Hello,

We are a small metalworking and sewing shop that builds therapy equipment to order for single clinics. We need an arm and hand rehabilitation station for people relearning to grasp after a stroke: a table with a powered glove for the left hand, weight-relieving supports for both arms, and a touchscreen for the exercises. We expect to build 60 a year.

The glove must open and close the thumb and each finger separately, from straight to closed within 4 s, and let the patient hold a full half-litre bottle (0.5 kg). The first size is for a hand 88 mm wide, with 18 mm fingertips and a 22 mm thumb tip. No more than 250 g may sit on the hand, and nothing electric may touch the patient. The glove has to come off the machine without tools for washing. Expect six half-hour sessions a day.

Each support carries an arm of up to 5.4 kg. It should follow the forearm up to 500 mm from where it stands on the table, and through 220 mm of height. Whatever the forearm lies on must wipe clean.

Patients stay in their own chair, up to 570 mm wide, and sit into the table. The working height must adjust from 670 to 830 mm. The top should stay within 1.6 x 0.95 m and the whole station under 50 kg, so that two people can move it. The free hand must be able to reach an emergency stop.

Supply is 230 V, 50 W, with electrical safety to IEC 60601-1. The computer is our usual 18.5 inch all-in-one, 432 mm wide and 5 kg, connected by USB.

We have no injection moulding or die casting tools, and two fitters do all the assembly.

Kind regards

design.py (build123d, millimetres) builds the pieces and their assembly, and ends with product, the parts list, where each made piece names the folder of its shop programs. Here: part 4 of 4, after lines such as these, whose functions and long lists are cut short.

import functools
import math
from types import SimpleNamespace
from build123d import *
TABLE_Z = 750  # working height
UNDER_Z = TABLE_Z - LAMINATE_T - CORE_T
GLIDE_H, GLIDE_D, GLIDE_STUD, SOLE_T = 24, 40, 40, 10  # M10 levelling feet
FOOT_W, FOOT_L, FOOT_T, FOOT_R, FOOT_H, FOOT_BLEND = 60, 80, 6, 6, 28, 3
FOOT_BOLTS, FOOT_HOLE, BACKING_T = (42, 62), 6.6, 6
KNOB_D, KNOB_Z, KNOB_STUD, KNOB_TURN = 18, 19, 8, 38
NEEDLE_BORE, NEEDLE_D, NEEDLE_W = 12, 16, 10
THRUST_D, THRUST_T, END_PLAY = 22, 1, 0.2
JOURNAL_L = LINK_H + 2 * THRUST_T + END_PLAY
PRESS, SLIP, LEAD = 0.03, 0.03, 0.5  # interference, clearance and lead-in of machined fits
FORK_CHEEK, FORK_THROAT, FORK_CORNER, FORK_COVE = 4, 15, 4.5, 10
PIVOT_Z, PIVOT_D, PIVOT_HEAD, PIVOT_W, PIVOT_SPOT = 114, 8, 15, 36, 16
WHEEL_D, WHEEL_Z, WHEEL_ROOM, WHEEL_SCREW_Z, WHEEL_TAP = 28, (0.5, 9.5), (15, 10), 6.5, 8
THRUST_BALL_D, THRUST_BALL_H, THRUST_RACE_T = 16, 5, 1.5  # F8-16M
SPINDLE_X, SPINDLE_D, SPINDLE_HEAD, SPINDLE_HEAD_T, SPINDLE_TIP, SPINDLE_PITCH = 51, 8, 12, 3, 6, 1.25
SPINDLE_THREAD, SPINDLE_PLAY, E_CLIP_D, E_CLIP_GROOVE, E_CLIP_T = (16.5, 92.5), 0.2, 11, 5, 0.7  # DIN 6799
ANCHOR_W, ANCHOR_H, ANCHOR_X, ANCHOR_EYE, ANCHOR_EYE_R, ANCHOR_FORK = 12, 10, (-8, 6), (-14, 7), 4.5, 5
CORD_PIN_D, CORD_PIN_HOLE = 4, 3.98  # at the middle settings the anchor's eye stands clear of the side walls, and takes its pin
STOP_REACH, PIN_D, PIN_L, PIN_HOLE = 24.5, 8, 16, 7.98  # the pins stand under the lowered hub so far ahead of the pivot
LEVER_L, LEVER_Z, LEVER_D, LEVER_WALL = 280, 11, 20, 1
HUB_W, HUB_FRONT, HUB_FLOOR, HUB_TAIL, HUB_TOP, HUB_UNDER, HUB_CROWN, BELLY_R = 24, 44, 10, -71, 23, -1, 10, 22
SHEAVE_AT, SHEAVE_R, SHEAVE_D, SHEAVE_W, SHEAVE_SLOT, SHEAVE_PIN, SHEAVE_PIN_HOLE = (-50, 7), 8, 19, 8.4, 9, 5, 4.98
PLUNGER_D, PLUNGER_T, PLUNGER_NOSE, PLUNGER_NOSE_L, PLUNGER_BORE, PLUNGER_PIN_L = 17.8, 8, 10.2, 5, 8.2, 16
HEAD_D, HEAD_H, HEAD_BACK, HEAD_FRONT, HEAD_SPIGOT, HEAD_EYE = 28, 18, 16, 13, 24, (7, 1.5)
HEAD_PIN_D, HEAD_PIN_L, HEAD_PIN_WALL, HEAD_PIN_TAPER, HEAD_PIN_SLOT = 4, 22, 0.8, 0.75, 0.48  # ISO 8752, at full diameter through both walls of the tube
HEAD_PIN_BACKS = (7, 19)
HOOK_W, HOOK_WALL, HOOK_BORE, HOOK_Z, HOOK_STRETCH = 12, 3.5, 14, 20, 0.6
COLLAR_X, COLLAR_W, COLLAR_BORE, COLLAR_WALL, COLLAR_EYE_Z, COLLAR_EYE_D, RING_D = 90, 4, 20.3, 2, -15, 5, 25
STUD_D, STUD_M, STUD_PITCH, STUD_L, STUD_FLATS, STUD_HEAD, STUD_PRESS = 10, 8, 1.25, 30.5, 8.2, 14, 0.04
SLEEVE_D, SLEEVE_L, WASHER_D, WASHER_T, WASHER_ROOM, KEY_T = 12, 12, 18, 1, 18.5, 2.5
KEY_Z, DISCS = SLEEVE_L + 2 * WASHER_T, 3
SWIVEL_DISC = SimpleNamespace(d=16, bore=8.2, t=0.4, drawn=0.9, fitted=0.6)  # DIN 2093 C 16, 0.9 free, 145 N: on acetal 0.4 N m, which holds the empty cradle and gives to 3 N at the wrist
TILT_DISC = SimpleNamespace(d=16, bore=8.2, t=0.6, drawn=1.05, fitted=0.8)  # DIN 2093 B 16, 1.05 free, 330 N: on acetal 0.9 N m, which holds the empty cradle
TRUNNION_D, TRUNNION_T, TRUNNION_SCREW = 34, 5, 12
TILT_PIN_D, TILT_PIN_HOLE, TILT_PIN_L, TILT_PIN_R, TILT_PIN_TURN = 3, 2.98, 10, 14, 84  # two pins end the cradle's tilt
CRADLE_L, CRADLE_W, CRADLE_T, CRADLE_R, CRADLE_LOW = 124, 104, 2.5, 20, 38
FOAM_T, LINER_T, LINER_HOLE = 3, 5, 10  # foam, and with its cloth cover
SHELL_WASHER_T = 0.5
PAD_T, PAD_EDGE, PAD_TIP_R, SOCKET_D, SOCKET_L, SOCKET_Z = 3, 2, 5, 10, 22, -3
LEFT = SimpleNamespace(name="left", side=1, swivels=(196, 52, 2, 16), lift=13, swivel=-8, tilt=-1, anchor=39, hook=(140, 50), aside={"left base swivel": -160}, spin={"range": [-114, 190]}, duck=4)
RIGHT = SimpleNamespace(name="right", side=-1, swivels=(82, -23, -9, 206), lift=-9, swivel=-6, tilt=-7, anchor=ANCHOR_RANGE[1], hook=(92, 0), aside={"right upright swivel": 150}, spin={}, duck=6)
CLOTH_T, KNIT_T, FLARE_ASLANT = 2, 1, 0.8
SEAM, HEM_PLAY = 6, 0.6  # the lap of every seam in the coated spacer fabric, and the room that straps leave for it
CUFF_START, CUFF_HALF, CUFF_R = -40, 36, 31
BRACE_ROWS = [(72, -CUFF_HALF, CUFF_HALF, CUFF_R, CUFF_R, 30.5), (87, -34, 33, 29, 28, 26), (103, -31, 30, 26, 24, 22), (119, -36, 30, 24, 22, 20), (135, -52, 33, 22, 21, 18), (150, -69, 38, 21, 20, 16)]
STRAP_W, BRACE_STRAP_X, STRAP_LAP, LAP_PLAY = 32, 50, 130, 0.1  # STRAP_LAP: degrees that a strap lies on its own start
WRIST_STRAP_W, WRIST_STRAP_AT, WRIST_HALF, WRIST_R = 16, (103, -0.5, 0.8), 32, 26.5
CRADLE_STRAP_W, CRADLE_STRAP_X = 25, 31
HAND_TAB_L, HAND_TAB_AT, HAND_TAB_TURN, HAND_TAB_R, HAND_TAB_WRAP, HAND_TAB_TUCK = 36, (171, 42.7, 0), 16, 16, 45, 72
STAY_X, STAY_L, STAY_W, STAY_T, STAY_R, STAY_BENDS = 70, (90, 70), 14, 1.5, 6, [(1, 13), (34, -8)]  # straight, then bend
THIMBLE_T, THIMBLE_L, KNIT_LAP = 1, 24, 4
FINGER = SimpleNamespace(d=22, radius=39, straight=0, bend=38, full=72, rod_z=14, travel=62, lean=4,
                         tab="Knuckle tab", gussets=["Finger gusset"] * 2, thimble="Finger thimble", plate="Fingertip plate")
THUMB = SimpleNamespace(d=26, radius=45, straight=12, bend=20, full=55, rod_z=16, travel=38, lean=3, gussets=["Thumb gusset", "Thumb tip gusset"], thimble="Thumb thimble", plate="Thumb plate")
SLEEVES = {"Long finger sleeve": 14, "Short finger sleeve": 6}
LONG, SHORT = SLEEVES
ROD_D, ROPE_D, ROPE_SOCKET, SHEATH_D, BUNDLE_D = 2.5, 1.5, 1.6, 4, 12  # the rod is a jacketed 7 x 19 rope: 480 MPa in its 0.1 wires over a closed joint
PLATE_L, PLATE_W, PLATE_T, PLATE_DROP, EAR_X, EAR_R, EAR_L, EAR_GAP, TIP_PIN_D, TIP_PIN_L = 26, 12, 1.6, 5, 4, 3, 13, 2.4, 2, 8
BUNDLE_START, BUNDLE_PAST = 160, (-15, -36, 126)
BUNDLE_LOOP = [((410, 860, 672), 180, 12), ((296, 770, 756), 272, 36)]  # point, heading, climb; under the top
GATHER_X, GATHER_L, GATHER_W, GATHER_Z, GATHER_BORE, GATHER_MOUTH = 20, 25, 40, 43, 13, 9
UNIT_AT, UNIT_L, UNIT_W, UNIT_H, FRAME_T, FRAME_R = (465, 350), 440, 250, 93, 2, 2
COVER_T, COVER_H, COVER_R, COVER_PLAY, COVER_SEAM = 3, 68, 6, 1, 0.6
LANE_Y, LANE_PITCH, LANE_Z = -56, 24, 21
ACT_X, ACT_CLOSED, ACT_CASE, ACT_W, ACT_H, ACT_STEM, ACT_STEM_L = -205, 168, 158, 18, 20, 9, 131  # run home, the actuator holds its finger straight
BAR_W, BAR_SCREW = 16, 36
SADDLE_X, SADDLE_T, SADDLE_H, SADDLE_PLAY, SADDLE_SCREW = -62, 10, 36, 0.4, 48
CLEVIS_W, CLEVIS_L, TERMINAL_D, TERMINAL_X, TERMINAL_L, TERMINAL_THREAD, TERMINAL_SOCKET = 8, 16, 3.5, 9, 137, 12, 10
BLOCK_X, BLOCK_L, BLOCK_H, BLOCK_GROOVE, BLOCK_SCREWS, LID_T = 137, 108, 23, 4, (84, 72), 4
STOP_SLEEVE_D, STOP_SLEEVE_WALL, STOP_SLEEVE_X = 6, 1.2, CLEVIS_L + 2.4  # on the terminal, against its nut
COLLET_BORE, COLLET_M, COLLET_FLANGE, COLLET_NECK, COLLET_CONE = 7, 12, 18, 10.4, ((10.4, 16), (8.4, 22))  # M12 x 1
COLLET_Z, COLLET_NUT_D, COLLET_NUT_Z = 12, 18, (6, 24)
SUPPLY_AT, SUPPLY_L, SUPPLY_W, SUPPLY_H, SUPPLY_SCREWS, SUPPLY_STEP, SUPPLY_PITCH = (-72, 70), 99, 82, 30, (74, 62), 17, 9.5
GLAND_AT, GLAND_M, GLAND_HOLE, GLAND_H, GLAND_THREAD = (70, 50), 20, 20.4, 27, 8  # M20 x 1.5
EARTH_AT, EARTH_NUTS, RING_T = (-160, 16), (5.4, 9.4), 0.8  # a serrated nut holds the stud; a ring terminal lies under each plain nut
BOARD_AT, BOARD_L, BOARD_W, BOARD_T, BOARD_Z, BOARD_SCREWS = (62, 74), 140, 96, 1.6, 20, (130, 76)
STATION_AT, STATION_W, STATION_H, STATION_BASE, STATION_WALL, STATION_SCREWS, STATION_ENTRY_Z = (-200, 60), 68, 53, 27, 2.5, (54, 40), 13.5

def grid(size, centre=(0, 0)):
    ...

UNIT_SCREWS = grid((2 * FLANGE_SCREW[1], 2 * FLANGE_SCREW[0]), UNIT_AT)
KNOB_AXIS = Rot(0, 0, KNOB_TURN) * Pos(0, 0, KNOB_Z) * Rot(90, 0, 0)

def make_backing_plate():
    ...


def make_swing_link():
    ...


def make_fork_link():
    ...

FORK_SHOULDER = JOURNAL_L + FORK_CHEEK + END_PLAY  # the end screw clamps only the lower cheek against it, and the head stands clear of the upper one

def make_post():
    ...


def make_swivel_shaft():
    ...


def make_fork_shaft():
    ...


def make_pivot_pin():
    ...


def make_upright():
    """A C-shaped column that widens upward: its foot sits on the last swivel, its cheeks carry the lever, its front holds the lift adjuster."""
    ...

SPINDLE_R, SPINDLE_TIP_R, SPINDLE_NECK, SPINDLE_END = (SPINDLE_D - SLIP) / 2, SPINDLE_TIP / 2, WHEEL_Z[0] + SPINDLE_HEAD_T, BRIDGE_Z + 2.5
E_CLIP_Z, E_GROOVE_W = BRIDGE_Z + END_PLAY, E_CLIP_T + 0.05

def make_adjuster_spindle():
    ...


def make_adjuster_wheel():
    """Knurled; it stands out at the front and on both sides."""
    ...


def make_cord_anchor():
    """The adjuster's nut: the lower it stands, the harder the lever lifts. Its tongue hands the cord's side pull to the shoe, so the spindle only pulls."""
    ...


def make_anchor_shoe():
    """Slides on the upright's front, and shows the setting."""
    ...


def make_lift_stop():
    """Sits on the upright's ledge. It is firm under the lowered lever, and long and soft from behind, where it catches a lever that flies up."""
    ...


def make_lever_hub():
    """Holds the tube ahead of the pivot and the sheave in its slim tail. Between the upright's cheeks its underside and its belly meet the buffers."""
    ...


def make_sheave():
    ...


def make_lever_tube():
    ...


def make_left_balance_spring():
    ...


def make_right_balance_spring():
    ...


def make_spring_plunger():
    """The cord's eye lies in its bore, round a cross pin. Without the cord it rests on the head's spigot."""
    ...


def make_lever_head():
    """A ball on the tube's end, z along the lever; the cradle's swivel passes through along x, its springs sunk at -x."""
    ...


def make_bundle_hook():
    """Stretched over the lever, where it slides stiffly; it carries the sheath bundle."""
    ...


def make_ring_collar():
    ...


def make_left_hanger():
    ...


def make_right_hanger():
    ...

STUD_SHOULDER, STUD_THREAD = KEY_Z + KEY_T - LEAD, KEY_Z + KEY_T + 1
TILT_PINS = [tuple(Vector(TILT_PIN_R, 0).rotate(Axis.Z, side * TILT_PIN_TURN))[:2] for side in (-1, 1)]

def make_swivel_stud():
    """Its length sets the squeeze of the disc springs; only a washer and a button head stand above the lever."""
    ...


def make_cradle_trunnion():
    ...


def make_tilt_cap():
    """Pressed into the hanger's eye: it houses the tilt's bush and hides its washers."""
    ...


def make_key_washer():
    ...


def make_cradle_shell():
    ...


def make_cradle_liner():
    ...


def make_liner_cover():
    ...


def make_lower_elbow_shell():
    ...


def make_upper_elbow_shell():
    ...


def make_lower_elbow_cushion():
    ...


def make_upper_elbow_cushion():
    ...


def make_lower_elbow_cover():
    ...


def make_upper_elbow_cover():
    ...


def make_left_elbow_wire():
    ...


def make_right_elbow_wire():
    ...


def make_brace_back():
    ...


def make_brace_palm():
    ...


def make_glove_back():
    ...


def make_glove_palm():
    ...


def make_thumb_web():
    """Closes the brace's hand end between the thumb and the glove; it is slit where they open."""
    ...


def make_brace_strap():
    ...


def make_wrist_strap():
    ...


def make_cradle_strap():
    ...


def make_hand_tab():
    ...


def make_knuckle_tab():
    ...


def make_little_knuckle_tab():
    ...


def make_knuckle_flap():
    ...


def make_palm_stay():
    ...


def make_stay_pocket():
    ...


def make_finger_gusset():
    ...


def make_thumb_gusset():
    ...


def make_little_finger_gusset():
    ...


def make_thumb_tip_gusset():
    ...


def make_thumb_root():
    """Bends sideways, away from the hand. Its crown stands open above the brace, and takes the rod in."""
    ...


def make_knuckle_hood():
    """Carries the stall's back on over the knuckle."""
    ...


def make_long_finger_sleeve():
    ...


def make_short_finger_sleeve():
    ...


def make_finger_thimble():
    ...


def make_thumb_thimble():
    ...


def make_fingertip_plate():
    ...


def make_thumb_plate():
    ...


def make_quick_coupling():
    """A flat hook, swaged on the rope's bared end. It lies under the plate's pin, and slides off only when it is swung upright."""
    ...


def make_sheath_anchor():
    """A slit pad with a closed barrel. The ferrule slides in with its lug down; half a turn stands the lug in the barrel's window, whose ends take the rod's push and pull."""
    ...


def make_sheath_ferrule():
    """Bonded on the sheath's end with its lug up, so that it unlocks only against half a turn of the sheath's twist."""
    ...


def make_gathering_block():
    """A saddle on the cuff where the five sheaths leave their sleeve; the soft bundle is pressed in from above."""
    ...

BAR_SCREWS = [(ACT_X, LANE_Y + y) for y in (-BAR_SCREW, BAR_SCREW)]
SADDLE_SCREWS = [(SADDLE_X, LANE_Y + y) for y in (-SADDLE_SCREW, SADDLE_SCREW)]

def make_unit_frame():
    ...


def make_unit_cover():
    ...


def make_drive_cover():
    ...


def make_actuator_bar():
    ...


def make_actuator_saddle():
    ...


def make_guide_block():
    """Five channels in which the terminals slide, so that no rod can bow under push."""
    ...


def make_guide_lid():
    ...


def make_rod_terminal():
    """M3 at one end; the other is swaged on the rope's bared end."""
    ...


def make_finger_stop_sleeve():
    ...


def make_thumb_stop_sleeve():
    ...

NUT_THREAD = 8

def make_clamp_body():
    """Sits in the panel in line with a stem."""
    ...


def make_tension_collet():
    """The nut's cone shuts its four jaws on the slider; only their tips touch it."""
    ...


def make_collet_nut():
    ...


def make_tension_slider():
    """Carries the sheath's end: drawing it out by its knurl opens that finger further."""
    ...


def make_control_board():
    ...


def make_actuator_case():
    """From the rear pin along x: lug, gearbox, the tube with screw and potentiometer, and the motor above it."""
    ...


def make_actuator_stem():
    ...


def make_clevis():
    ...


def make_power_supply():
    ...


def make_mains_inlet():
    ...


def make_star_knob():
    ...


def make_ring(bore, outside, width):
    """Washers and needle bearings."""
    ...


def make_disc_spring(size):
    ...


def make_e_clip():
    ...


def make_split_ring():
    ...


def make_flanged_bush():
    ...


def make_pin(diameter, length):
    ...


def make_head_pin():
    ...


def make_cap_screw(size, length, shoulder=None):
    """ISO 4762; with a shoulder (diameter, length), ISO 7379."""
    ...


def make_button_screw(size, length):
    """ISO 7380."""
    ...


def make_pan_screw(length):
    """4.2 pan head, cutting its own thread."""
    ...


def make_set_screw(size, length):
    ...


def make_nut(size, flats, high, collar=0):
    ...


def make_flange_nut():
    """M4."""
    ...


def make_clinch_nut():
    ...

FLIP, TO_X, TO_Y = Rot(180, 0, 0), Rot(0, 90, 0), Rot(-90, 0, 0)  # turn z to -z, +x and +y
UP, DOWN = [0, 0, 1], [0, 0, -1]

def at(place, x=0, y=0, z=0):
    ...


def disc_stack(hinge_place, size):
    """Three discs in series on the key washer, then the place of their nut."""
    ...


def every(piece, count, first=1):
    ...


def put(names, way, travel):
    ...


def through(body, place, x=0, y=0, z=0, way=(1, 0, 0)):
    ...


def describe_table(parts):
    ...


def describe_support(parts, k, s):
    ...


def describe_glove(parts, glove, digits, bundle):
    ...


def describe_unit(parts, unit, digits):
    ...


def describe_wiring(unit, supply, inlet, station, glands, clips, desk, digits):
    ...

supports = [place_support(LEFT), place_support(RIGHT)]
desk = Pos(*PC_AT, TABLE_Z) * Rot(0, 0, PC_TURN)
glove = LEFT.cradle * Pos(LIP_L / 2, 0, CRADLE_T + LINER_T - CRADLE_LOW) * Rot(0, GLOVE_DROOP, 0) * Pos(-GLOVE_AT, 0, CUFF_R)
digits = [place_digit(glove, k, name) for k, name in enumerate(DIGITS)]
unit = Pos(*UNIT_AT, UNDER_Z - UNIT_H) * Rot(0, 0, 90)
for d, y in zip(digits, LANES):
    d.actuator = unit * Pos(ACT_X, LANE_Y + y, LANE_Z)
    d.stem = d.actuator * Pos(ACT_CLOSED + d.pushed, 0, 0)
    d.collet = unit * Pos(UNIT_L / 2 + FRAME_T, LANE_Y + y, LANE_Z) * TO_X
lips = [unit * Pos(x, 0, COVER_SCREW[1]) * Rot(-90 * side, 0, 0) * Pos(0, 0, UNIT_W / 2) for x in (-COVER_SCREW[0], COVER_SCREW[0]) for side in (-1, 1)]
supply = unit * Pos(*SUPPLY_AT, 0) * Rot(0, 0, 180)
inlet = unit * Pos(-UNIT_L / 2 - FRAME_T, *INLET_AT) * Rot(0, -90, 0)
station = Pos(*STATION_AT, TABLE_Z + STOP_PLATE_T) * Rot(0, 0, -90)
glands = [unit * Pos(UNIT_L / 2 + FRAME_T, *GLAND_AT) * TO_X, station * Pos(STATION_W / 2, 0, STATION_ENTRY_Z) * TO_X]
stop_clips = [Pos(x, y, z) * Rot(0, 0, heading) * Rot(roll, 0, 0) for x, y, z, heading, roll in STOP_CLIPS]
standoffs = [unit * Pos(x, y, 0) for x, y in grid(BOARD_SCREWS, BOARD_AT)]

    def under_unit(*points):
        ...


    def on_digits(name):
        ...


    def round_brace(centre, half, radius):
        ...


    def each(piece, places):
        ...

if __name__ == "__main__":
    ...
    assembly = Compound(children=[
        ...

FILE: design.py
        *each(make_backing_plate(), [s.foot * Pos(0, 0, UNDER_Z - TABLE_Z - BACKING_T) for s in supports]),  # Backing plate
        *each(make_button_screw(6, 35), [s.foot * Pos(x, y, FOOT_T) for s in supports for x, y in grid(FOOT_BOLTS)]),  # Foot bolt
        *each(make_star_knob(), [s.foot * KNOB_AXIS * Pos(0, 0, KNOB_STUD + (NEEDLE_BORE - SLIP) / 2) for s in supports]),  # Foot knob
        *each(make_post(), [s.foot * Pos(0, 0, FOOT_H + JOURNAL_L) * FLIP for s in supports]),  # Post
        *each(make_swing_link(), [link for s in supports for link in (s.inner, s.outer)]),  # Swing link
        *each(make_ring(NEEDLE_BORE, NEEDLE_D, NEEDLE_W), [boss * FLIP for s in supports for boss in s.bosses]),  # Needle bearing
        *each(make_ring(NEEDLE_BORE + 0.2, THRUST_D, THRUST_T), [boss for s in supports for boss in s.bosses]),  # Thrust washer
        *each(make_fork_link(), [s.fork for s in supports]),  # Fork link
        *each(make_fork_shaft(), [s.fork * Pos(0, 0, FORK_CHEEK + FORK_SHOULDER) * FLIP for s in supports]),  # Fork shaft
        *each(make_swivel_shaft(), [seat * Pos(0, 0, -JOURNAL_L) for s in supports for seat in s.seats]),  # Swivel shaft
        *each(make_ring(5.3, 15, 1), [end for s in supports for end in s.ends]),  # End washer
        *each(make_button_screw(5, 10), [end * Pos(0, 0, 1) for s in supports for end in s.ends]),  # End screw
        *each(make_upright(), [s.upright for s in supports]),  # Upright
        *each(make_adjuster_spindle(), [s.spindle for s in supports]),  # Adjuster spindle
        *each(make_adjuster_wheel(), [s.spindle for s in supports]),  # Adjuster wheel
        *each(make_set_screw(4, WHEEL_TAP), [s.spindle * Pos(SPINDLE_R + WHEEL_TAP, 0, WHEEL_SCREW_Z) * TO_X for s in supports]),  # Wheel set screw
        *each(make_ring(SPINDLE_D, THRUST_BALL_D - 0.2, THRUST_RACE_T), [s.spindle * Pos(0, 0, WHEEL_Z[1]) for s in supports]),  # Thrust bearing race
        *each(make_ring(SPINDLE_D + 0.2, THRUST_BALL_D, THRUST_BALL_H - THRUST_RACE_T), [s.spindle * Pos(0, 0, WHEEL_Z[1] + THRUST_RACE_T) for s in supports]),  # Thrust bearing
        *each(make_e_clip(), [s.spindle * Pos(0, 0, E_CLIP_Z) for s in supports]),  # Spindle clip
        *each(make_cord_anchor(), [s.spindle * Pos(0, 0, s.anchor) for s in supports]),  # Cord anchor
        *each(make_pin(CORD_PIN_D, ANCHOR_W), [s.eye * TO_Y * Pos(0, 0, -ANCHOR_W / 2) for s in supports]),  # Anchor pin
        *each(make_anchor_shoe(), [s.shoe for s in supports]),  # Anchor shoe
        *each(make_pin(PIN_D, PIN_L), [stop for s in supports for stop in s.stops]),  # Stop pin
        *each(make_lift_stop(), [buffer for s in supports for buffer in s.buffers]),  # Lift stop
        *each(make_pivot_pin(), [s.pivot * Pos(0, 0, -PIVOT_W / 2) for s in supports]),  # Pivot pin
        *each(make_lever_hub(), [s.lever for s in supports]),  # Lever hub
        *each(make_flanged_bush(), [s.lever * turn * Pos(0, 0, HUB_W / 2) for s in supports for turn in (TO_Y, TO_Y * FLIP)]),  # Pivot bush
        *each(make_sheave(), [s.sheave * TO_Y for s in supports]),  # Sheave
        *each(make_pin(SHEAVE_PIN, HUB_W), [s.sheave * TO_Y * Pos(0, 0, -HUB_W / 2) for s in supports]),  # Sheave pin
        *each(make_lever_tube(), [s.tube for s in supports]),  # Lever tube
        LEFT.tube * make_left_balance_spring(),  # Left balance spring-1
        RIGHT.tube * make_right_balance_spring(),  # Right balance spring-1
        *each(make_spring_plunger(), [s.plunger * FLIP for s in supports]),  # Spring plunger
        *each(make_pin(CORD_PIN_D, PLUNGER_PIN_L), [s.plunger * Pos(0, -PLUNGER_PIN_L / 2, PLUNGER_T / 2) * TO_Y for s in supports]),  # Plunger pin
        *each(make_bundle_hook(), [s.collar for s in supports]),  # Bundle hook
        *each(make_ring_collar(), [s.lever * Pos(COLLAR_X, 0, LEVER_Z) for s in supports]),  # Ring collar
        *each(make_split_ring(), [s.lever * Pos(COLLAR_X, 0, LEVER_Z + COLLAR_EYE_Z - RING_D / 2 - 0.7) * TO_Y for s in supports]),  # Lever ring
        *each(make_lever_head(), [s.head * TO_X for s in supports]),  # Lever head
        *each(make_head_pin(), [s.head * Pos(-HEAD_BACK - back, HEAD_PIN_L / 2, 0) * TO_Y for s in supports for back in HEAD_PIN_BACKS]),  # Head pin
        LEFT.hanger * make_left_hanger(),  # Left hanger-1
        RIGHT.hanger * make_right_hanger(),  # Right hanger-1
        *each(make_swivel_stud(), [s.hanger for s in supports]),  # Swivel stud
        *each(make_ring(STUD_D, SLEEVE_D, SLEEVE_L), [s.hinges[0] * Pos(0, 0, WASHER_T) for s in supports]),  # Swivel bush
        *each(make_ring(STUD_D + 0.2, WASHER_D, WASHER_T), [s.hinges[0] * Pos(0, 0, z) for s in supports for z in (0, KEY_Z - WASHER_T)]),  # Friction washer
        *each(make_disc_spring(SWIVEL_DISC), [disc for s in supports for disc in disc_stack(s.hinges[0], SWIVEL_DISC)[0]]),  # Swivel disc spring
        *each(make_cradle_trunnion(), [s.trunnion for s in supports]),  # Cradle trunnion
        *each(make_pin(TILT_PIN_D, TILT_PIN_L), [s.trunnion * Pos(x, y, -TRUNNION_T) for s in supports for x, y in TILT_PINS]),  # Tilt stop pin
        *each(make_tilt_cap(), [s.trunnion * Pos(0, 0, WASHER_T) for s in supports]),  # Tilt cap
        *each(make_ring(STUD_D, SLEEVE_D, SLEEVE_L), [s.trunnion * Pos(0, 0, WASHER_T) for s in supports]),  # Tilt bush
        *each(make_ring(STUD_D + 0.2, WASHER_D, WASHER_T), [s.trunnion * Pos(0, 0, z) for s in supports for z in (0, KEY_Z - WASHER_T)]),  # Tilt washer
        *each(make_disc_spring(TILT_DISC), [disc for s in supports for disc in disc_stack(s.trunnion, TILT_DISC)[0]]),  # Tilt disc spring
        *each(make_key_washer(), [place * Pos(0, 0, KEY_Z) for s in supports for place in s.hinges]),  # Key washer
        *each(make_nut(STUD_M, 13, 6.8, 9.2), [disc_stack(s.trunnion, TILT_DISC)[1] for s in supports]),  # Hinge nut
        *each(make_cradle_shell(), [s.shell for s in supports]),  # Cradle shell
        *each(make_cradle_liner(), [s.shell * Pos(0, 0, CRADLE_T) for s in supports]),  # Cradle liner
        *each(make_liner_cover(), [s.shell * Pos(0, 0, CRADLE_T + FOAM_T) for s in supports]),  # Liner cover
        *each(make_button_screw(4, 8), [s.trunnion * Pos(x, 0, -TRUNNION_T - CRADLE_T) * FLIP for s in supports for x in (-TRUNNION_SCREW, TRUNNION_SCREW)]),  # Trunnion screw
        *each(make_ring(3.2, 7, SHELL_WASHER_T), [seat for s in supports for seat in s.accessories]),  # Shell washer
        *each(make_button_screw(3, CRADLE_T + SHELL_WASHER_T), [seat * Pos(0, 0, SHELL_WASHER_T) for s in supports for seat in s.accessories]),  # Shell screw
        LEFT.wire * make_left_elbow_wire(),  # Left elbow wire-1
        RIGHT.wire * make_right_elbow_wire(),  # Right elbow wire-1
        *each(make_lower_elbow_shell(), [s.pads[0] for s in supports]),  # Lower elbow shell
        *each(make_upper_elbow_shell(), [s.pads[1] for s in supports]),  # Upper elbow shell
        *each(make_lower_elbow_cushion(), [s.pads[0] * Pos(0, 0, PAD_T) for s in supports]),  # Lower elbow cushion
        *each(make_upper_elbow_cushion(), [s.pads[1] * Pos(0, 0, PAD_T) for s in supports]),  # Upper elbow cushion
        *each(make_lower_elbow_cover(), [s.pads[0] * Pos(0, 0, PAD_T) for s in supports]),  # Lower elbow cover
        *each(make_upper_elbow_cover(), [s.pads[1] * Pos(0, 0, PAD_T) for s in supports]),  # Upper elbow cover

        glove * make_brace_back(),  # Brace back-1
        glove * make_brace_palm(),  # Brace palm-1
        glove * make_glove_back(),  # Glove back-1
        glove * make_glove_palm(),  # Glove palm-1
        glove * Plane.YZ.offset(BRACE_ROWS[-1][0]).location * make_thumb_web(),  # Thumb web-1
        *each(make_knuckle_flap(), [digits[k].phalanges[0].place * Pos(0, y, 0) * Rot(90, 0, 0) for k, y in ((1, -FINGER.d / 2), (4, FINGER.d / 2 + KNIT_T))]),  # Knuckle flap
        glove * Pos(HAND_TAB_AT) * Rot(0, 0, HAND_TAB_TURN) * Plane.ZX.location * make_hand_tab(),  # Hand tab-1
        glove * Pos(STAY_X, 0, CLOTH_T - CUFF_R) * make_palm_stay(),  # Palm stay-1
        glove * Pos(STAY_X, 0, CLOTH_T - CUFF_R + STAY_T) * make_stay_pocket(),  # Stay pocket-1
        round_brace((BRACE_STRAP_X, 0, 0), CUFF_HALF + HEM_PLAY, CUFF_R) * make_brace_strap(),  # Brace strap-1
        round_brace(WRIST_STRAP_AT, WRIST_HALF, WRIST_R) * make_wrist_strap(),  # Wrist strap-1
        LEFT.shell * Pos(0, -CRADLE_STRAP_X, -CLOTH_T) * make_cradle_strap(),  # Cradle strap-1
        glove * Pos(GATHER_X, 0, 0) * make_gathering_block(),  # Gathering block-1
        *each(make_sheath_anchor(), [d.anchor for d in digits]),  # Sheath anchor
        *each(make_sheath_ferrule(), [d.ferrule * TO_X * Rot(0, 0, -90) for d in digits]),  # Sheath ferrule
        digits[0].root * make_thumb_root(),  # Thumb root-1
        *each(make_thumb_gusset(), on_digits("Thumb gusset")),  # Thumb gusset
        *each(make_thumb_tip_gusset(), on_digits("Thumb tip gusset")),  # Thumb tip gusset
        digits[0].tip * make_thumb_thimble(),  # Thumb thimble-1
        digits[0].tip * make_thumb_plate(),  # Thumb plate-1
        *each(make_knuckle_tab(), on_digits("Knuckle tab")),  # Knuckle tab
        *each(make_little_knuckle_tab(), on_digits("Little knuckle tab")),  # Little knuckle tab
        *each(make_knuckle_hood(), on_digits("Knuckle hood")),  # Knuckle hood
        *each(make_long_finger_sleeve(), on_digits(LONG)),  # Long finger sleeve
        *each(make_short_finger_sleeve(), on_digits(SHORT)),  # Short finger sleeve
        *each(make_finger_gusset(), on_digits("Finger gusset")),  # Finger gusset
        *each(make_little_finger_gusset(), on_digits("Little finger gusset")),  # Little finger gusset
        *each(make_finger_thimble(), [d.tip for d in digits[1:]]),  # Finger thimble
        *each(make_fingertip_plate(), [d.tip for d in digits[1:]]),  # Fingertip plate
        *each(make_pin(TIP_PIN_D, TIP_PIN_L), [d.eye * TO_Y * Pos(0, 0, -TIP_PIN_L / 2) for d in digits]),  # Coupling pin
        *each(make_quick_coupling(), [d.hook * TO_X for d in digits]),  # Quick coupling

        unit * Pos(0, 0, -FRAME_T) * make_unit_frame(),  # Unit frame-1
        *each(make_pan_screw(19), [Pos(x, y, UNDER_Z - FRAME_T) * FLIP for x, y in UNIT_SCREWS]),  # Unit screw
        unit * Rot(0, 0, 90) * Pos(COVER_SEAM / 2, 0, COVER_H) * make_unit_cover(),  # Unit cover-1
        unit * Rot(0, 0, -90) * Pos(COVER_SEAM / 2, 0, COVER_H) * make_drive_cover(),  # Drive cover-1
        *each(make_clinch_nut(), [lip * Pos(0, 0, -FRAME_T) * FLIP for lip in lips]),  # Clinch nut
        *each(make_button_screw(4, 8), [lip * Pos(0, 0, COVER_T) for lip in lips]),  # Cover screw
        unit * Pos(ACT_X, LANE_Y, 0) * make_actuator_bar(),  # Actuator bar-1
        unit * Pos(SADDLE_X, LANE_Y, 0) * make_actuator_saddle(),  # Actuator saddle-1
        *each(make_button_screw(4, 10), under_unit(*BAR_SCREWS, *SADDLE_SCREWS)),  # Bed screw
        *each(make_actuator_case(), [d.actuator for d in digits]),  # Actuator
        *each(make_actuator_stem(), [d.stem for d in digits]),  # Actuator stem
        *each(make_cap_screw(3, 7, (4, 10)), [d.actuator * Pos(0, 0, BAR_W + 10 - LANE_Z) for d in digits]),  # Rear pin
        *each(make_clevis(), [d.stem for d in digits]),  # Clevis
        *each(make_pin(4, CLEVIS_W), [d.stem * Pos(0, 0, -CLEVIS_W / 2) for d in digits]),  # Clevis pin
        *each(make_nut(3, 5.5, 2.4), [d.stem * Pos(CLEVIS_L, 0, 0) * TO_X for d in digits]),  # Terminal nut
        *each(make_rod_terminal(), [d.stem * Pos(TERMINAL_X, 0, 0) * TO_X for d in digits]),  # Rod terminal
        digits[0].stem * Pos(STOP_SLEEVE_X, 0, 0) * TO_X * make_thumb_stop_sleeve(),  # Thumb stop sleeve-1
        *each(make_finger_stop_sleeve(), [d.stem * Pos(STOP_SLEEVE_X, 0, 0) * TO_X for d in digits[1:]]),  # Finger stop sleeve
        unit * Pos(BLOCK_X, LANE_Y, 0) * make_guide_block(),  # Guide block-1
        unit * Pos(BLOCK_X, LANE_Y, BLOCK_H) * make_guide_lid(),  # Guide lid-1
        *each(make_cap_screw(4, 35), [unit * Pos(x, y, BLOCK_H + LID_T) for x, y in grid(BLOCK_SCREWS, (BLOCK_X, LANE_Y))]),  # Block screw
        *each(make_nut(4, 7, 3.2, 5), under_unit(*grid(BLOCK_SCREWS, (BLOCK_X, LANE_Y)))),  # Block nut
        *each(make_clamp_body(), [d.collet for d in digits]),  # Clamp body
        *each(make_tension_collet(), [d.collet for d in digits]),  # Tension collet
        *each(make_nut(COLLET_M, 14, 2), [d.collet * Pos(0, 0, -FRAME_T) * FLIP for d in digits]),  # Panel nut
        *each(make_collet_nut(), [d.collet for d in digits]),  # Collet nut
        *each(make_tension_slider(), [d.collet for d in digits]),  # Tension slider
        supply * make_power_supply(),  # Power supply-1
        *each(make_button_screw(3, 4), under_unit(*grid(SUPPLY_SCREWS, SUPPLY_AT))),  # Supply screw
        inlet * make_mains_inlet(),  # Mains inlet-1
        *each(make_button_screw(4, 16), under_unit(EARTH_AT)),  # Earth screw
        unit * Pos(*EARTH_AT, 0) * make_flange_nut(),  # Earth stud nut-1
        *each(make_nut(4, 7, 3.2), [unit * Pos(*EARTH_AT, z) for z in EARTH_NUTS]),  # Earth nut
        *each(make_nut(3, 5.5, BOARD_Z), standoffs),  # Board standoff
        *each(make_button_screw(3, 8), [*under_unit(*grid(BOARD_SCREWS, BOARD_AT)), *[post * Pos(0, 0, BOARD_Z + BOARD_T) for post in standoffs]]),  # Standoff screw
        unit * Pos(*BOARD_AT, BOARD_Z) * make_control_board(),  # Control board-1
    ])

    # The sheath bundle: out of the unit, up through the cut-out, past the upright, through the hook, over the cuff into the gathering block.
    bundle = [
        ("frame", unit * Pos(UNIT_L / 2 + BUNDLE_START, LANE_Y, LANE_Z)),
        *[("frame", Pos(*point) * Rot(0, 0, heading) * Rot(0, -climb, 0)) for point, heading, climb in BUNDLE_LOOP],
        ("left upright", LEFT.upright * Pos(*BUNDLE_PAST) * Rot(0, -24, 0)),
        ("left lever", LEFT.collar * Pos(HOOK_W / 2, 0, HOOK_Z) * Rot(-LEFT.hook[1], 0, 0)),
        *[("left cradle", glove * Pos(x, 0, GATHER_Z)) for x in (CUFF_START, GATHER_X + GATHER_L / 2)]]
    parts = SimpleNamespace(bodies={"frame": ["Leg-1"]}, joins=[], joints=[], stops=[], couples=[], springs=[], cables=[], drives=[], order=[])
    describe_table(parts)
    describe_unit(parts, unit, digits)
    for number, support in enumerate(supports):
        describe_support(parts, number, support)
    describe_glove(parts, glove, digits, bundle)
    parts.cables.append({"d": BUNDLE_D, "finish": "black plastic", "through": [through(*station) for station in bundle]})  # polyester braid
    parts.joins += [["Computer-1", "Table laminate-1", "rests"], ["Cup-1", "Table laminate-1", "rests"]]
    parts.order += [put(["Computer-1", "Touchscreen-1"], UP, 50), put("Cup-1", UP, 10)]

    def made(material, finish, *names, **more):
        return {name: {"folder": name.lower().replace(" ", "_"), "material": material, "finish": finish, **more} for name in names}

    def bought(sold_as, *names, **more):
        return {name: {"bought": sold_as, **more} for name in names}

    def thread(male, size, pitch, start, end, x=0, y=0):
        return {"male": male, "d": size, "pitch": pitch, "from": [x, y, start], "to": [x, y, end]}

    def hand_pose(*closed):
        """Rod positions with the thumb and each finger closed by that share."""
        return {d.name: share * d.travel - d.pushed for d, share in zip(digits, closed)}

    def arm_pose(name, *angles):
        return {f"{name} {joint}": angle for joint, angle in zip(("base swivel", "fork swivel", "middle swivel", "upright swivel", "lift", "cradle swivel", "cradle tilt"), angles)}

    actuator = "electric linear actuator 12 V 0.65 A, 63:1 gearbox and lead screw, 100 N, 20 mm/s, stroke 100, with potentiometer"
    computer = "all-in-one touchscreen computer 18.5 inch"
    stop_button = "boxed latching emergency stop switch, 68 x 68 x 53, 40 mm head, 1 NC 10 A on the base, one tapped M20 entry"
    gland = "cable gland M20 x 1.5, cable 7 to 13 mm, nylon, IP68"
    thrust_bearing = "thrust ball bearing F8-16M, 8 x 16 x 5"
    disc = {"material": "spring steel 51CrV4", "finish": "blackened steel"}
    dowel = {"material": "hardened steel, 60 HRC", "finish": "steel"}
    anodised, cloth, steel = "aluminium", "#1b1a1e plastic", "stainless steel"
    product = {
        "name": "Arm and hand rehabilitation exoskeleton station",
        "yearly": 60,
        "pieces": {
            **made("mild steel S235", "#3b3133 paint", "Leg", "Inner leg", "Leg sole", "Side rail", "Cross rail", "Stop plate"),
            **made("MDF", "white paint", "Table core"),
            **made("ABS", "#eceaec plastic", "Table laminate"),
            **made("ABS V0", "#eceaec plastic", "Unit cover", "Drive cover"),
            **made("ABS", "#b4aeb2 plastic", "Edge band"),
            **made("aluminium 6061-T6", anodised, "Support foot", "Upright", "Lever hub", "Lever tube", "Lever head", "Adjuster wheel", "Sheath ferrule"),
            **made("aluminium 7075-T6", anodised, "Swing link", "Fork link"),
            **made("aluminium 6061-T6", "aluminium", "Actuator bar", "Actuator saddle", "Finger stop sleeve", "Thumb stop sleeve"),
            **made("mild steel S235", "zinc steel", "Backing plate"),
            **made("structural steel S355", "black paint", "Left hanger", "Right hanger"),
            **made("bearing steel 100Cr6", "chrome", "Post", "Fork shaft", "Swivel shaft"),
            **made("stainless steel 303", steel, "Pivot pin", "Swivel stud", "Tilt cap", "Tension slider"),
            **made("stainless steel 303", steel, "Cradle trunnion", threads=[thread(True, STUD_M, STUD_PITCH, STUD_THREAD, STUD_L)]),
            **made("stainless steel 304", steel, "Key washer", "Rod terminal", "Quick coupling"),
            **made("brass C360", "brass", "Spring plunger"),  # greased
            **made("alloy steel 42CrMo4", "blackened steel", "Adjuster spindle", threads=[thread(True, SPINDLE_D, SPINDLE_PITCH, *SPINDLE_THREAD)]),  # greased; turned with the lever raised
            **made("brass C360", "brass", "Cord anchor", threads=[thread(False, SPINDLE_D, SPINDLE_PITCH, -ANCHOR_H / 2, ANCHOR_H / 2)]),
            **made("stainless steel 304", steel, "Left elbow wire", "Right elbow wire"),
            **made("spring steel", "blackened steel", "Left balance spring", "Right balance spring"),
            **made("phosphor bronze", "bronze", "Sheave"),
            **made("acetal (POM)", "white plastic", "Anchor shoe", "Guide lid"),
            **made("HDPE", "white plastic", "Guide block"),
            **made("rubber PU", "black rubber", "Lift stop"),
            **made("rubber CR", "black rubber", "Finger thimble", "Thumb thimble"),
            **made("stainless steel 304", "#2a292e paint", "Cradle shell"),
            **made("PETG", "#2a292e plastic", "Lower elbow shell", "Upper elbow shell"),
            **made("rubber EPDM", "black rubber", "Bundle hook"),
            **made("PETG", "#d3cfca plastic", "Ring collar"),
            **made("foam", "#333136 plastic", "Cradle liner", "Lower elbow cushion", "Upper elbow cushion"),
            **made("fabric", "#2a292e plastic", "Liner cover", "Lower elbow cover", "Upper elbow cover"),  # coated, so it wipes clean and does not fray
            **made("fabric", cloth, "Brace back", "Brace palm", "Stay pocket", "Glove back", "Glove palm", "Thumb web"),  # coated spacer fabric
            **made("fabric", cloth, "Knuckle flap", "Knuckle tab", "Little knuckle tab", "Knuckle hood", "Thumb root", *THUMB.gussets, "Finger gusset", "Little finger gusset", *SLEEVES),  # elastic knit
            **made("fabric", cloth, "Brace strap", "Wrist strap", "Hand tab", "Cradle strap"),  # hook-and-loop tape
            **made("resin", "#85838f plastic", "Fingertip plate", "Thumb plate", "Sheath anchor"),
            **made("resin", "#36343a plastic", "Gathering block"),
            **made("aluminium 5052-H32", "aluminium", "Palm stay", "Unit frame"),
            **made("acetal (POM)", "white plastic", "Tension collet", flexible=True),
            **made("aluminium 6061-T6", "aluminium", "Clamp body", threads=[thread(True, COLLET_M, 1, -8, -1.5), thread(True, COLLET_M, 1, 5, 12)]),

            **made("brass C360", "chrome", "Collet nut", threads=[thread(False, COLLET_M, 1, COLLET_NUT_Z[0], COLLET_NUT_Z[0] + NUT_THREAD)]),
            **made("FR4", "green plastic", "Control board"),
            **bought(actuator, "Actuator", material="PA6-GF30", finish="black plastic", grams=62),
            **bought(actuator, "Actuator stem", material="aluminium", finish="aluminium", grams=12),
            **bought("clevis M3, 4 mm slot", "Clevis", material="aluminium", finish="aluminium", grams=2.5, threads=[{"male": False, "d": 3, "pitch": 0.5, "from": [CLEVIS_L / 2, 0, 0], "to": [CLEVIS_L, 0, 0]}]),
            **bought("enclosed power supply 12 V 50 W, 4.2 A, 99 x 82 x 30", "Power supply", material="aluminium", finish="aluminium", grams=230,  # bought in its medical grade, to IEC 60601-1
                     threads=[thread(False, 3, 0.5, 0, 2, x, y) for x, y in grid(SUPPLY_SCREWS)]),
            **bought("IEC appliance inlet with switch and fuse, C14, 10 A, snap-in, 2 mm", "Mains inlet", material="PA6", finish="black plastic", grams=28),
            **bought(stop_button, "Stop box", material="ABS", finish="grey plastic", grams=48,
                     threads=[{"male": False, "d": GLAND_M, "pitch": 1.5, "from": [STATION_W / 2 - STATION_WALL, 0, STATION_ENTRY_Z], "to": [STATION_W / 2, 0, STATION_ENTRY_Z]}]),
            **bought(stop_button, "Stop box lid", material="ABS", finish="yellow plastic", grams=40),
            **bought(stop_button, "Stop button collar", material="PA6", finish="black plastic", grams=14),
            **bought(stop_button, "Stop button", material="PA6", finish="red plastic", grams=14),
            **bought(stop_button, "Stop button contacts", material="PA6", finish="grey plastic", grams=12),
            **bought(gland, "Cable gland", material="PA6", finish="grey plastic", grams=13, threads=[thread(True, GLAND_M, 1.5, 0, -GLAND_THREAD)]),
            **bought("gland locknut M20 x 1.5, nylon", "Gland nut", material="PA6", finish="grey plastic", grams=2, threads=[thread(False, GLAND_M, 1.5, 0, 6)]),
            **bought("self-adhesive cable clip 7 mm, nylon", "Stop cable clip", material="PA6", finish="white plastic", grams=0.8),
            **bought(computer, "Computer", material="ABS", finish="white plastic", grams=4400),
            **bought(computer, "Touchscreen", material="glass", finish="#8fc4e6 plastic", grams=600),
            **bought("plastic cup 0.2 l", "Cup", material="PP", finish="#0aa9c8 plastic", grams=20, prop=True),
            **bought("rigid glide foot M10 x 40, base 40", "Levelling foot", material="zinc steel", finish="black plastic", grams=49, threads=[thread(True, 10, 1.5, GLIDE_H, GLIDE_H + GLIDE_STUD)]),
            **bought("star knob 18, M5x8 stud", "Foot knob", material="PA6", finish="black plastic", grams=5, threads=[thread(True, 5, 0.8, 0, -KNOB_STUD)]),
            **bought("drawn cup needle bearing HN1210, full complement, 12 x 16 x 10", "Needle bearing", material="steel", finish="steel", grams=5.3),
            **bought(thrust_bearing, "Thrust bearing", material="bearing steel 100Cr6", finish="steel", grams=2.4),
            **bought(thrust_bearing, "Thrust bearing race", material="bearing steel 100Cr6", finish="steel", grams=1.5),
            **bought("wrapped composite bush 10 x 12 x 12", "Swivel bush", "Tilt bush", material="mild steel strip with sintered bronze and PTFE lining", finish="steel", grams=3.1),
            **bought("plain thrust washer 10 x 18 x 1, plastic", "Friction washer", "Tilt washer", material="acetal", finish="dark grey plastic", grams=0.25),
            **bought("plain thrust washer 12 x 22 x 1, plastic", "Thrust washer", material="acetal", finish="dark grey plastic", grams=0.4),
            **bought("flanged plain bush 8 x 10 x 5.5, flange 15, plastic", "Pivot bush", material="PA6", finish="dark grey plastic", grams=0.4),
            **bought("stainless shoulder screw 4 f9 x 10, M3", "Rear pin", material="steel", finish="blackened steel", grams=2, threads=[thread(True, 3, 0.5, -10, -17)]),
            **bought("large or penny washer ISO7093 M5, 15 x 1, zinc steel", "End washer", material="zinc steel", finish="zinc steel", grams=1.2),
            **bought("thin panel nut M12x1, hexagon 14, 2 thick, brass", "Panel nut", material="brass", finish="brass", grams=1, threads=[thread(False, COLLET_M, 1, 0, 2)]),
            **bought("hexagon standoff M3 x 20, female", "Board standoff", material="brass", finish="brass", grams=3.3, threads=[thread(False, 3, 0.5, 0, BOARD_Z)]),
            **bought("split key ring 25, wire 1.6", "Lever ring", material="steel", finish="chrome", grams=1.2),
            **bought("self-adhesive cable clip 4 mm, nylon", "Cable clip", material="PA6", finish="white plastic", grams=0.6),
            **bought("beech joint dowel 8 x 40", "Core dowel", material="beech", finish="beech", grams=1.4),
            **bought("ISO7380 M5x10", "End screw", finish=steel),  # set with thread lock
            **bought("ISO7380 M6x35", "Foot bolt", finish=steel),
            **bought("ISO7380 M4x8", "Trunnion screw"),  # set with thread lock
            **bought("ISO7380 M4x8", "Cover screw"),
            **bought("ISO7380 M4x6", "Box screw"),
            **bought("ISO7380 M4x10", "Bed screw"),  # set with thread lock
            **bought("ISO7380 M4x16", "Earth screw"),
            **bought("ISO7380 M3x4", "Supply screw"),  # the supply allows 2 of thread; set with thread lock
            **bought("ISO7380 M3x8", "Standoff screw"),
            **bought("ISO7380 M3x3", "Shell screw", finish=steel),
            **bought("ISO7089 M3", "Shell washer", finish=steel),
            **bought("ISO4762 M4x35", "Block screw"),
            **bought("ISO4762 M8x50", "Leg bolt"),
            **bought("ISO4026 M4x8", "Wheel set screw"),  # set with thread lock
            **bought("TAPPING 4.2x19", "Rail screw", "Unit screw", "Plate screw"),
            **bought("ISO7040 M8", "Leg nut", "Hinge nut"),
            **bought("ISO10511 M4", "Block nut"),
            **bought("DIN6799 5", "Spindle clip"),
            **bought("serrated flange nut M4, class 8, zinc plated", "Earth stud nut", material="steel", finish="zinc steel", grams=1.5, threads=[thread(False, 4, 0.7, 0, 4.6)]),
            **bought("ISO4032 M4", "Earth nut"),
            **bought("ISO4032 M3", "Terminal nut"),
            **bought("CLINCH M4", "Clinch nut"),
            **bought("disc spring DIN 2093 C, 16 x 8.2 x 0.4, 154 N", "Swivel disc spring", grams=0.47, flexible=True, **disc),
            **bought("disc spring DIN 2093 B, 16 x 8.2 x 0.6, 410 N", "Tilt disc spring", grams=0.7, flexible=True, **disc),
            **bought("hardened dowel pin 4 m6 x 12, steel, ISO 8734", "Anchor pin", grams=1.2, **dowel),
            **bought("hardened dowel pin 4 m6 x 16, steel, ISO 8734", "Plunger pin", grams=1.6, **dowel),
            **bought("hardened dowel pin 8 m6 x 16, steel, ISO 8734", "Stop pin", grams=6.3, **dowel),
            **bought("hardened dowel pin 5 m6 x 24, steel, ISO 8734", "Sheave pin", grams=3.7, **dowel),
            **bought("hardened dowel pin 3 m6 x 10, steel, ISO 8734", "Tilt stop pin", grams=0.55, **dowel),
            **bought("slotted spring pin ISO 8752 4 x 22, heavy duty, 11.24 kN", "Head pin", material="spring steel", finish="steel", grams=1.3),
            **bought("ISO2338 4x8", "Clevis pin"),
            **bought("ISO2338 2x8", "Coupling pin"),
        },
        **vars(parts),
        "harnesses": describe_wiring(unit, supply, inlet, station, glands, stop_clips, desk, digits),
        "tools": [{"on": "Finger thimble-2", "at": at(digits[2].tip, THIMBLE_L / 2, 0, KNIT_T - FINGER.d / 2), "payload_kg": 0.5}],  # a full half-litre bottle
        "carries": [{"on": [liner], "newtons": 53} for liner in every("Liner cover", 2)],  # an arm of 5.4 kg
        "spec": {"grams": 45000, "volts": 230, "watts": 50},
        "show": [
            {"move": {**hand_pose(*[0.02] * 5), **arm_pose("left", -22, 30, 28, -22, 14, 6, -2), **arm_pose("right", 0, 0, 0, 0, 26, 0, 5)}, "seconds": 1.8},
            {"move": {**hand_pose(0.3, *[0.95] * 4), **arm_pose("left", 30, -36, -4, 2, -2, 4, 6), **arm_pose("right", -30, -35, -40, 130, 22, 10, -3)}, "seconds": 3.2},
            {"move": {**hand_pose(0.6, 0.55, 0.3, 0.3, 0.3), **arm_pose("left", 0, 0, 0, -8, 20, -20, 10), **arm_pose("right", -10, -10, -10, 45, 38, 0, 5)}, "seconds": 2.3},
        ],
    }
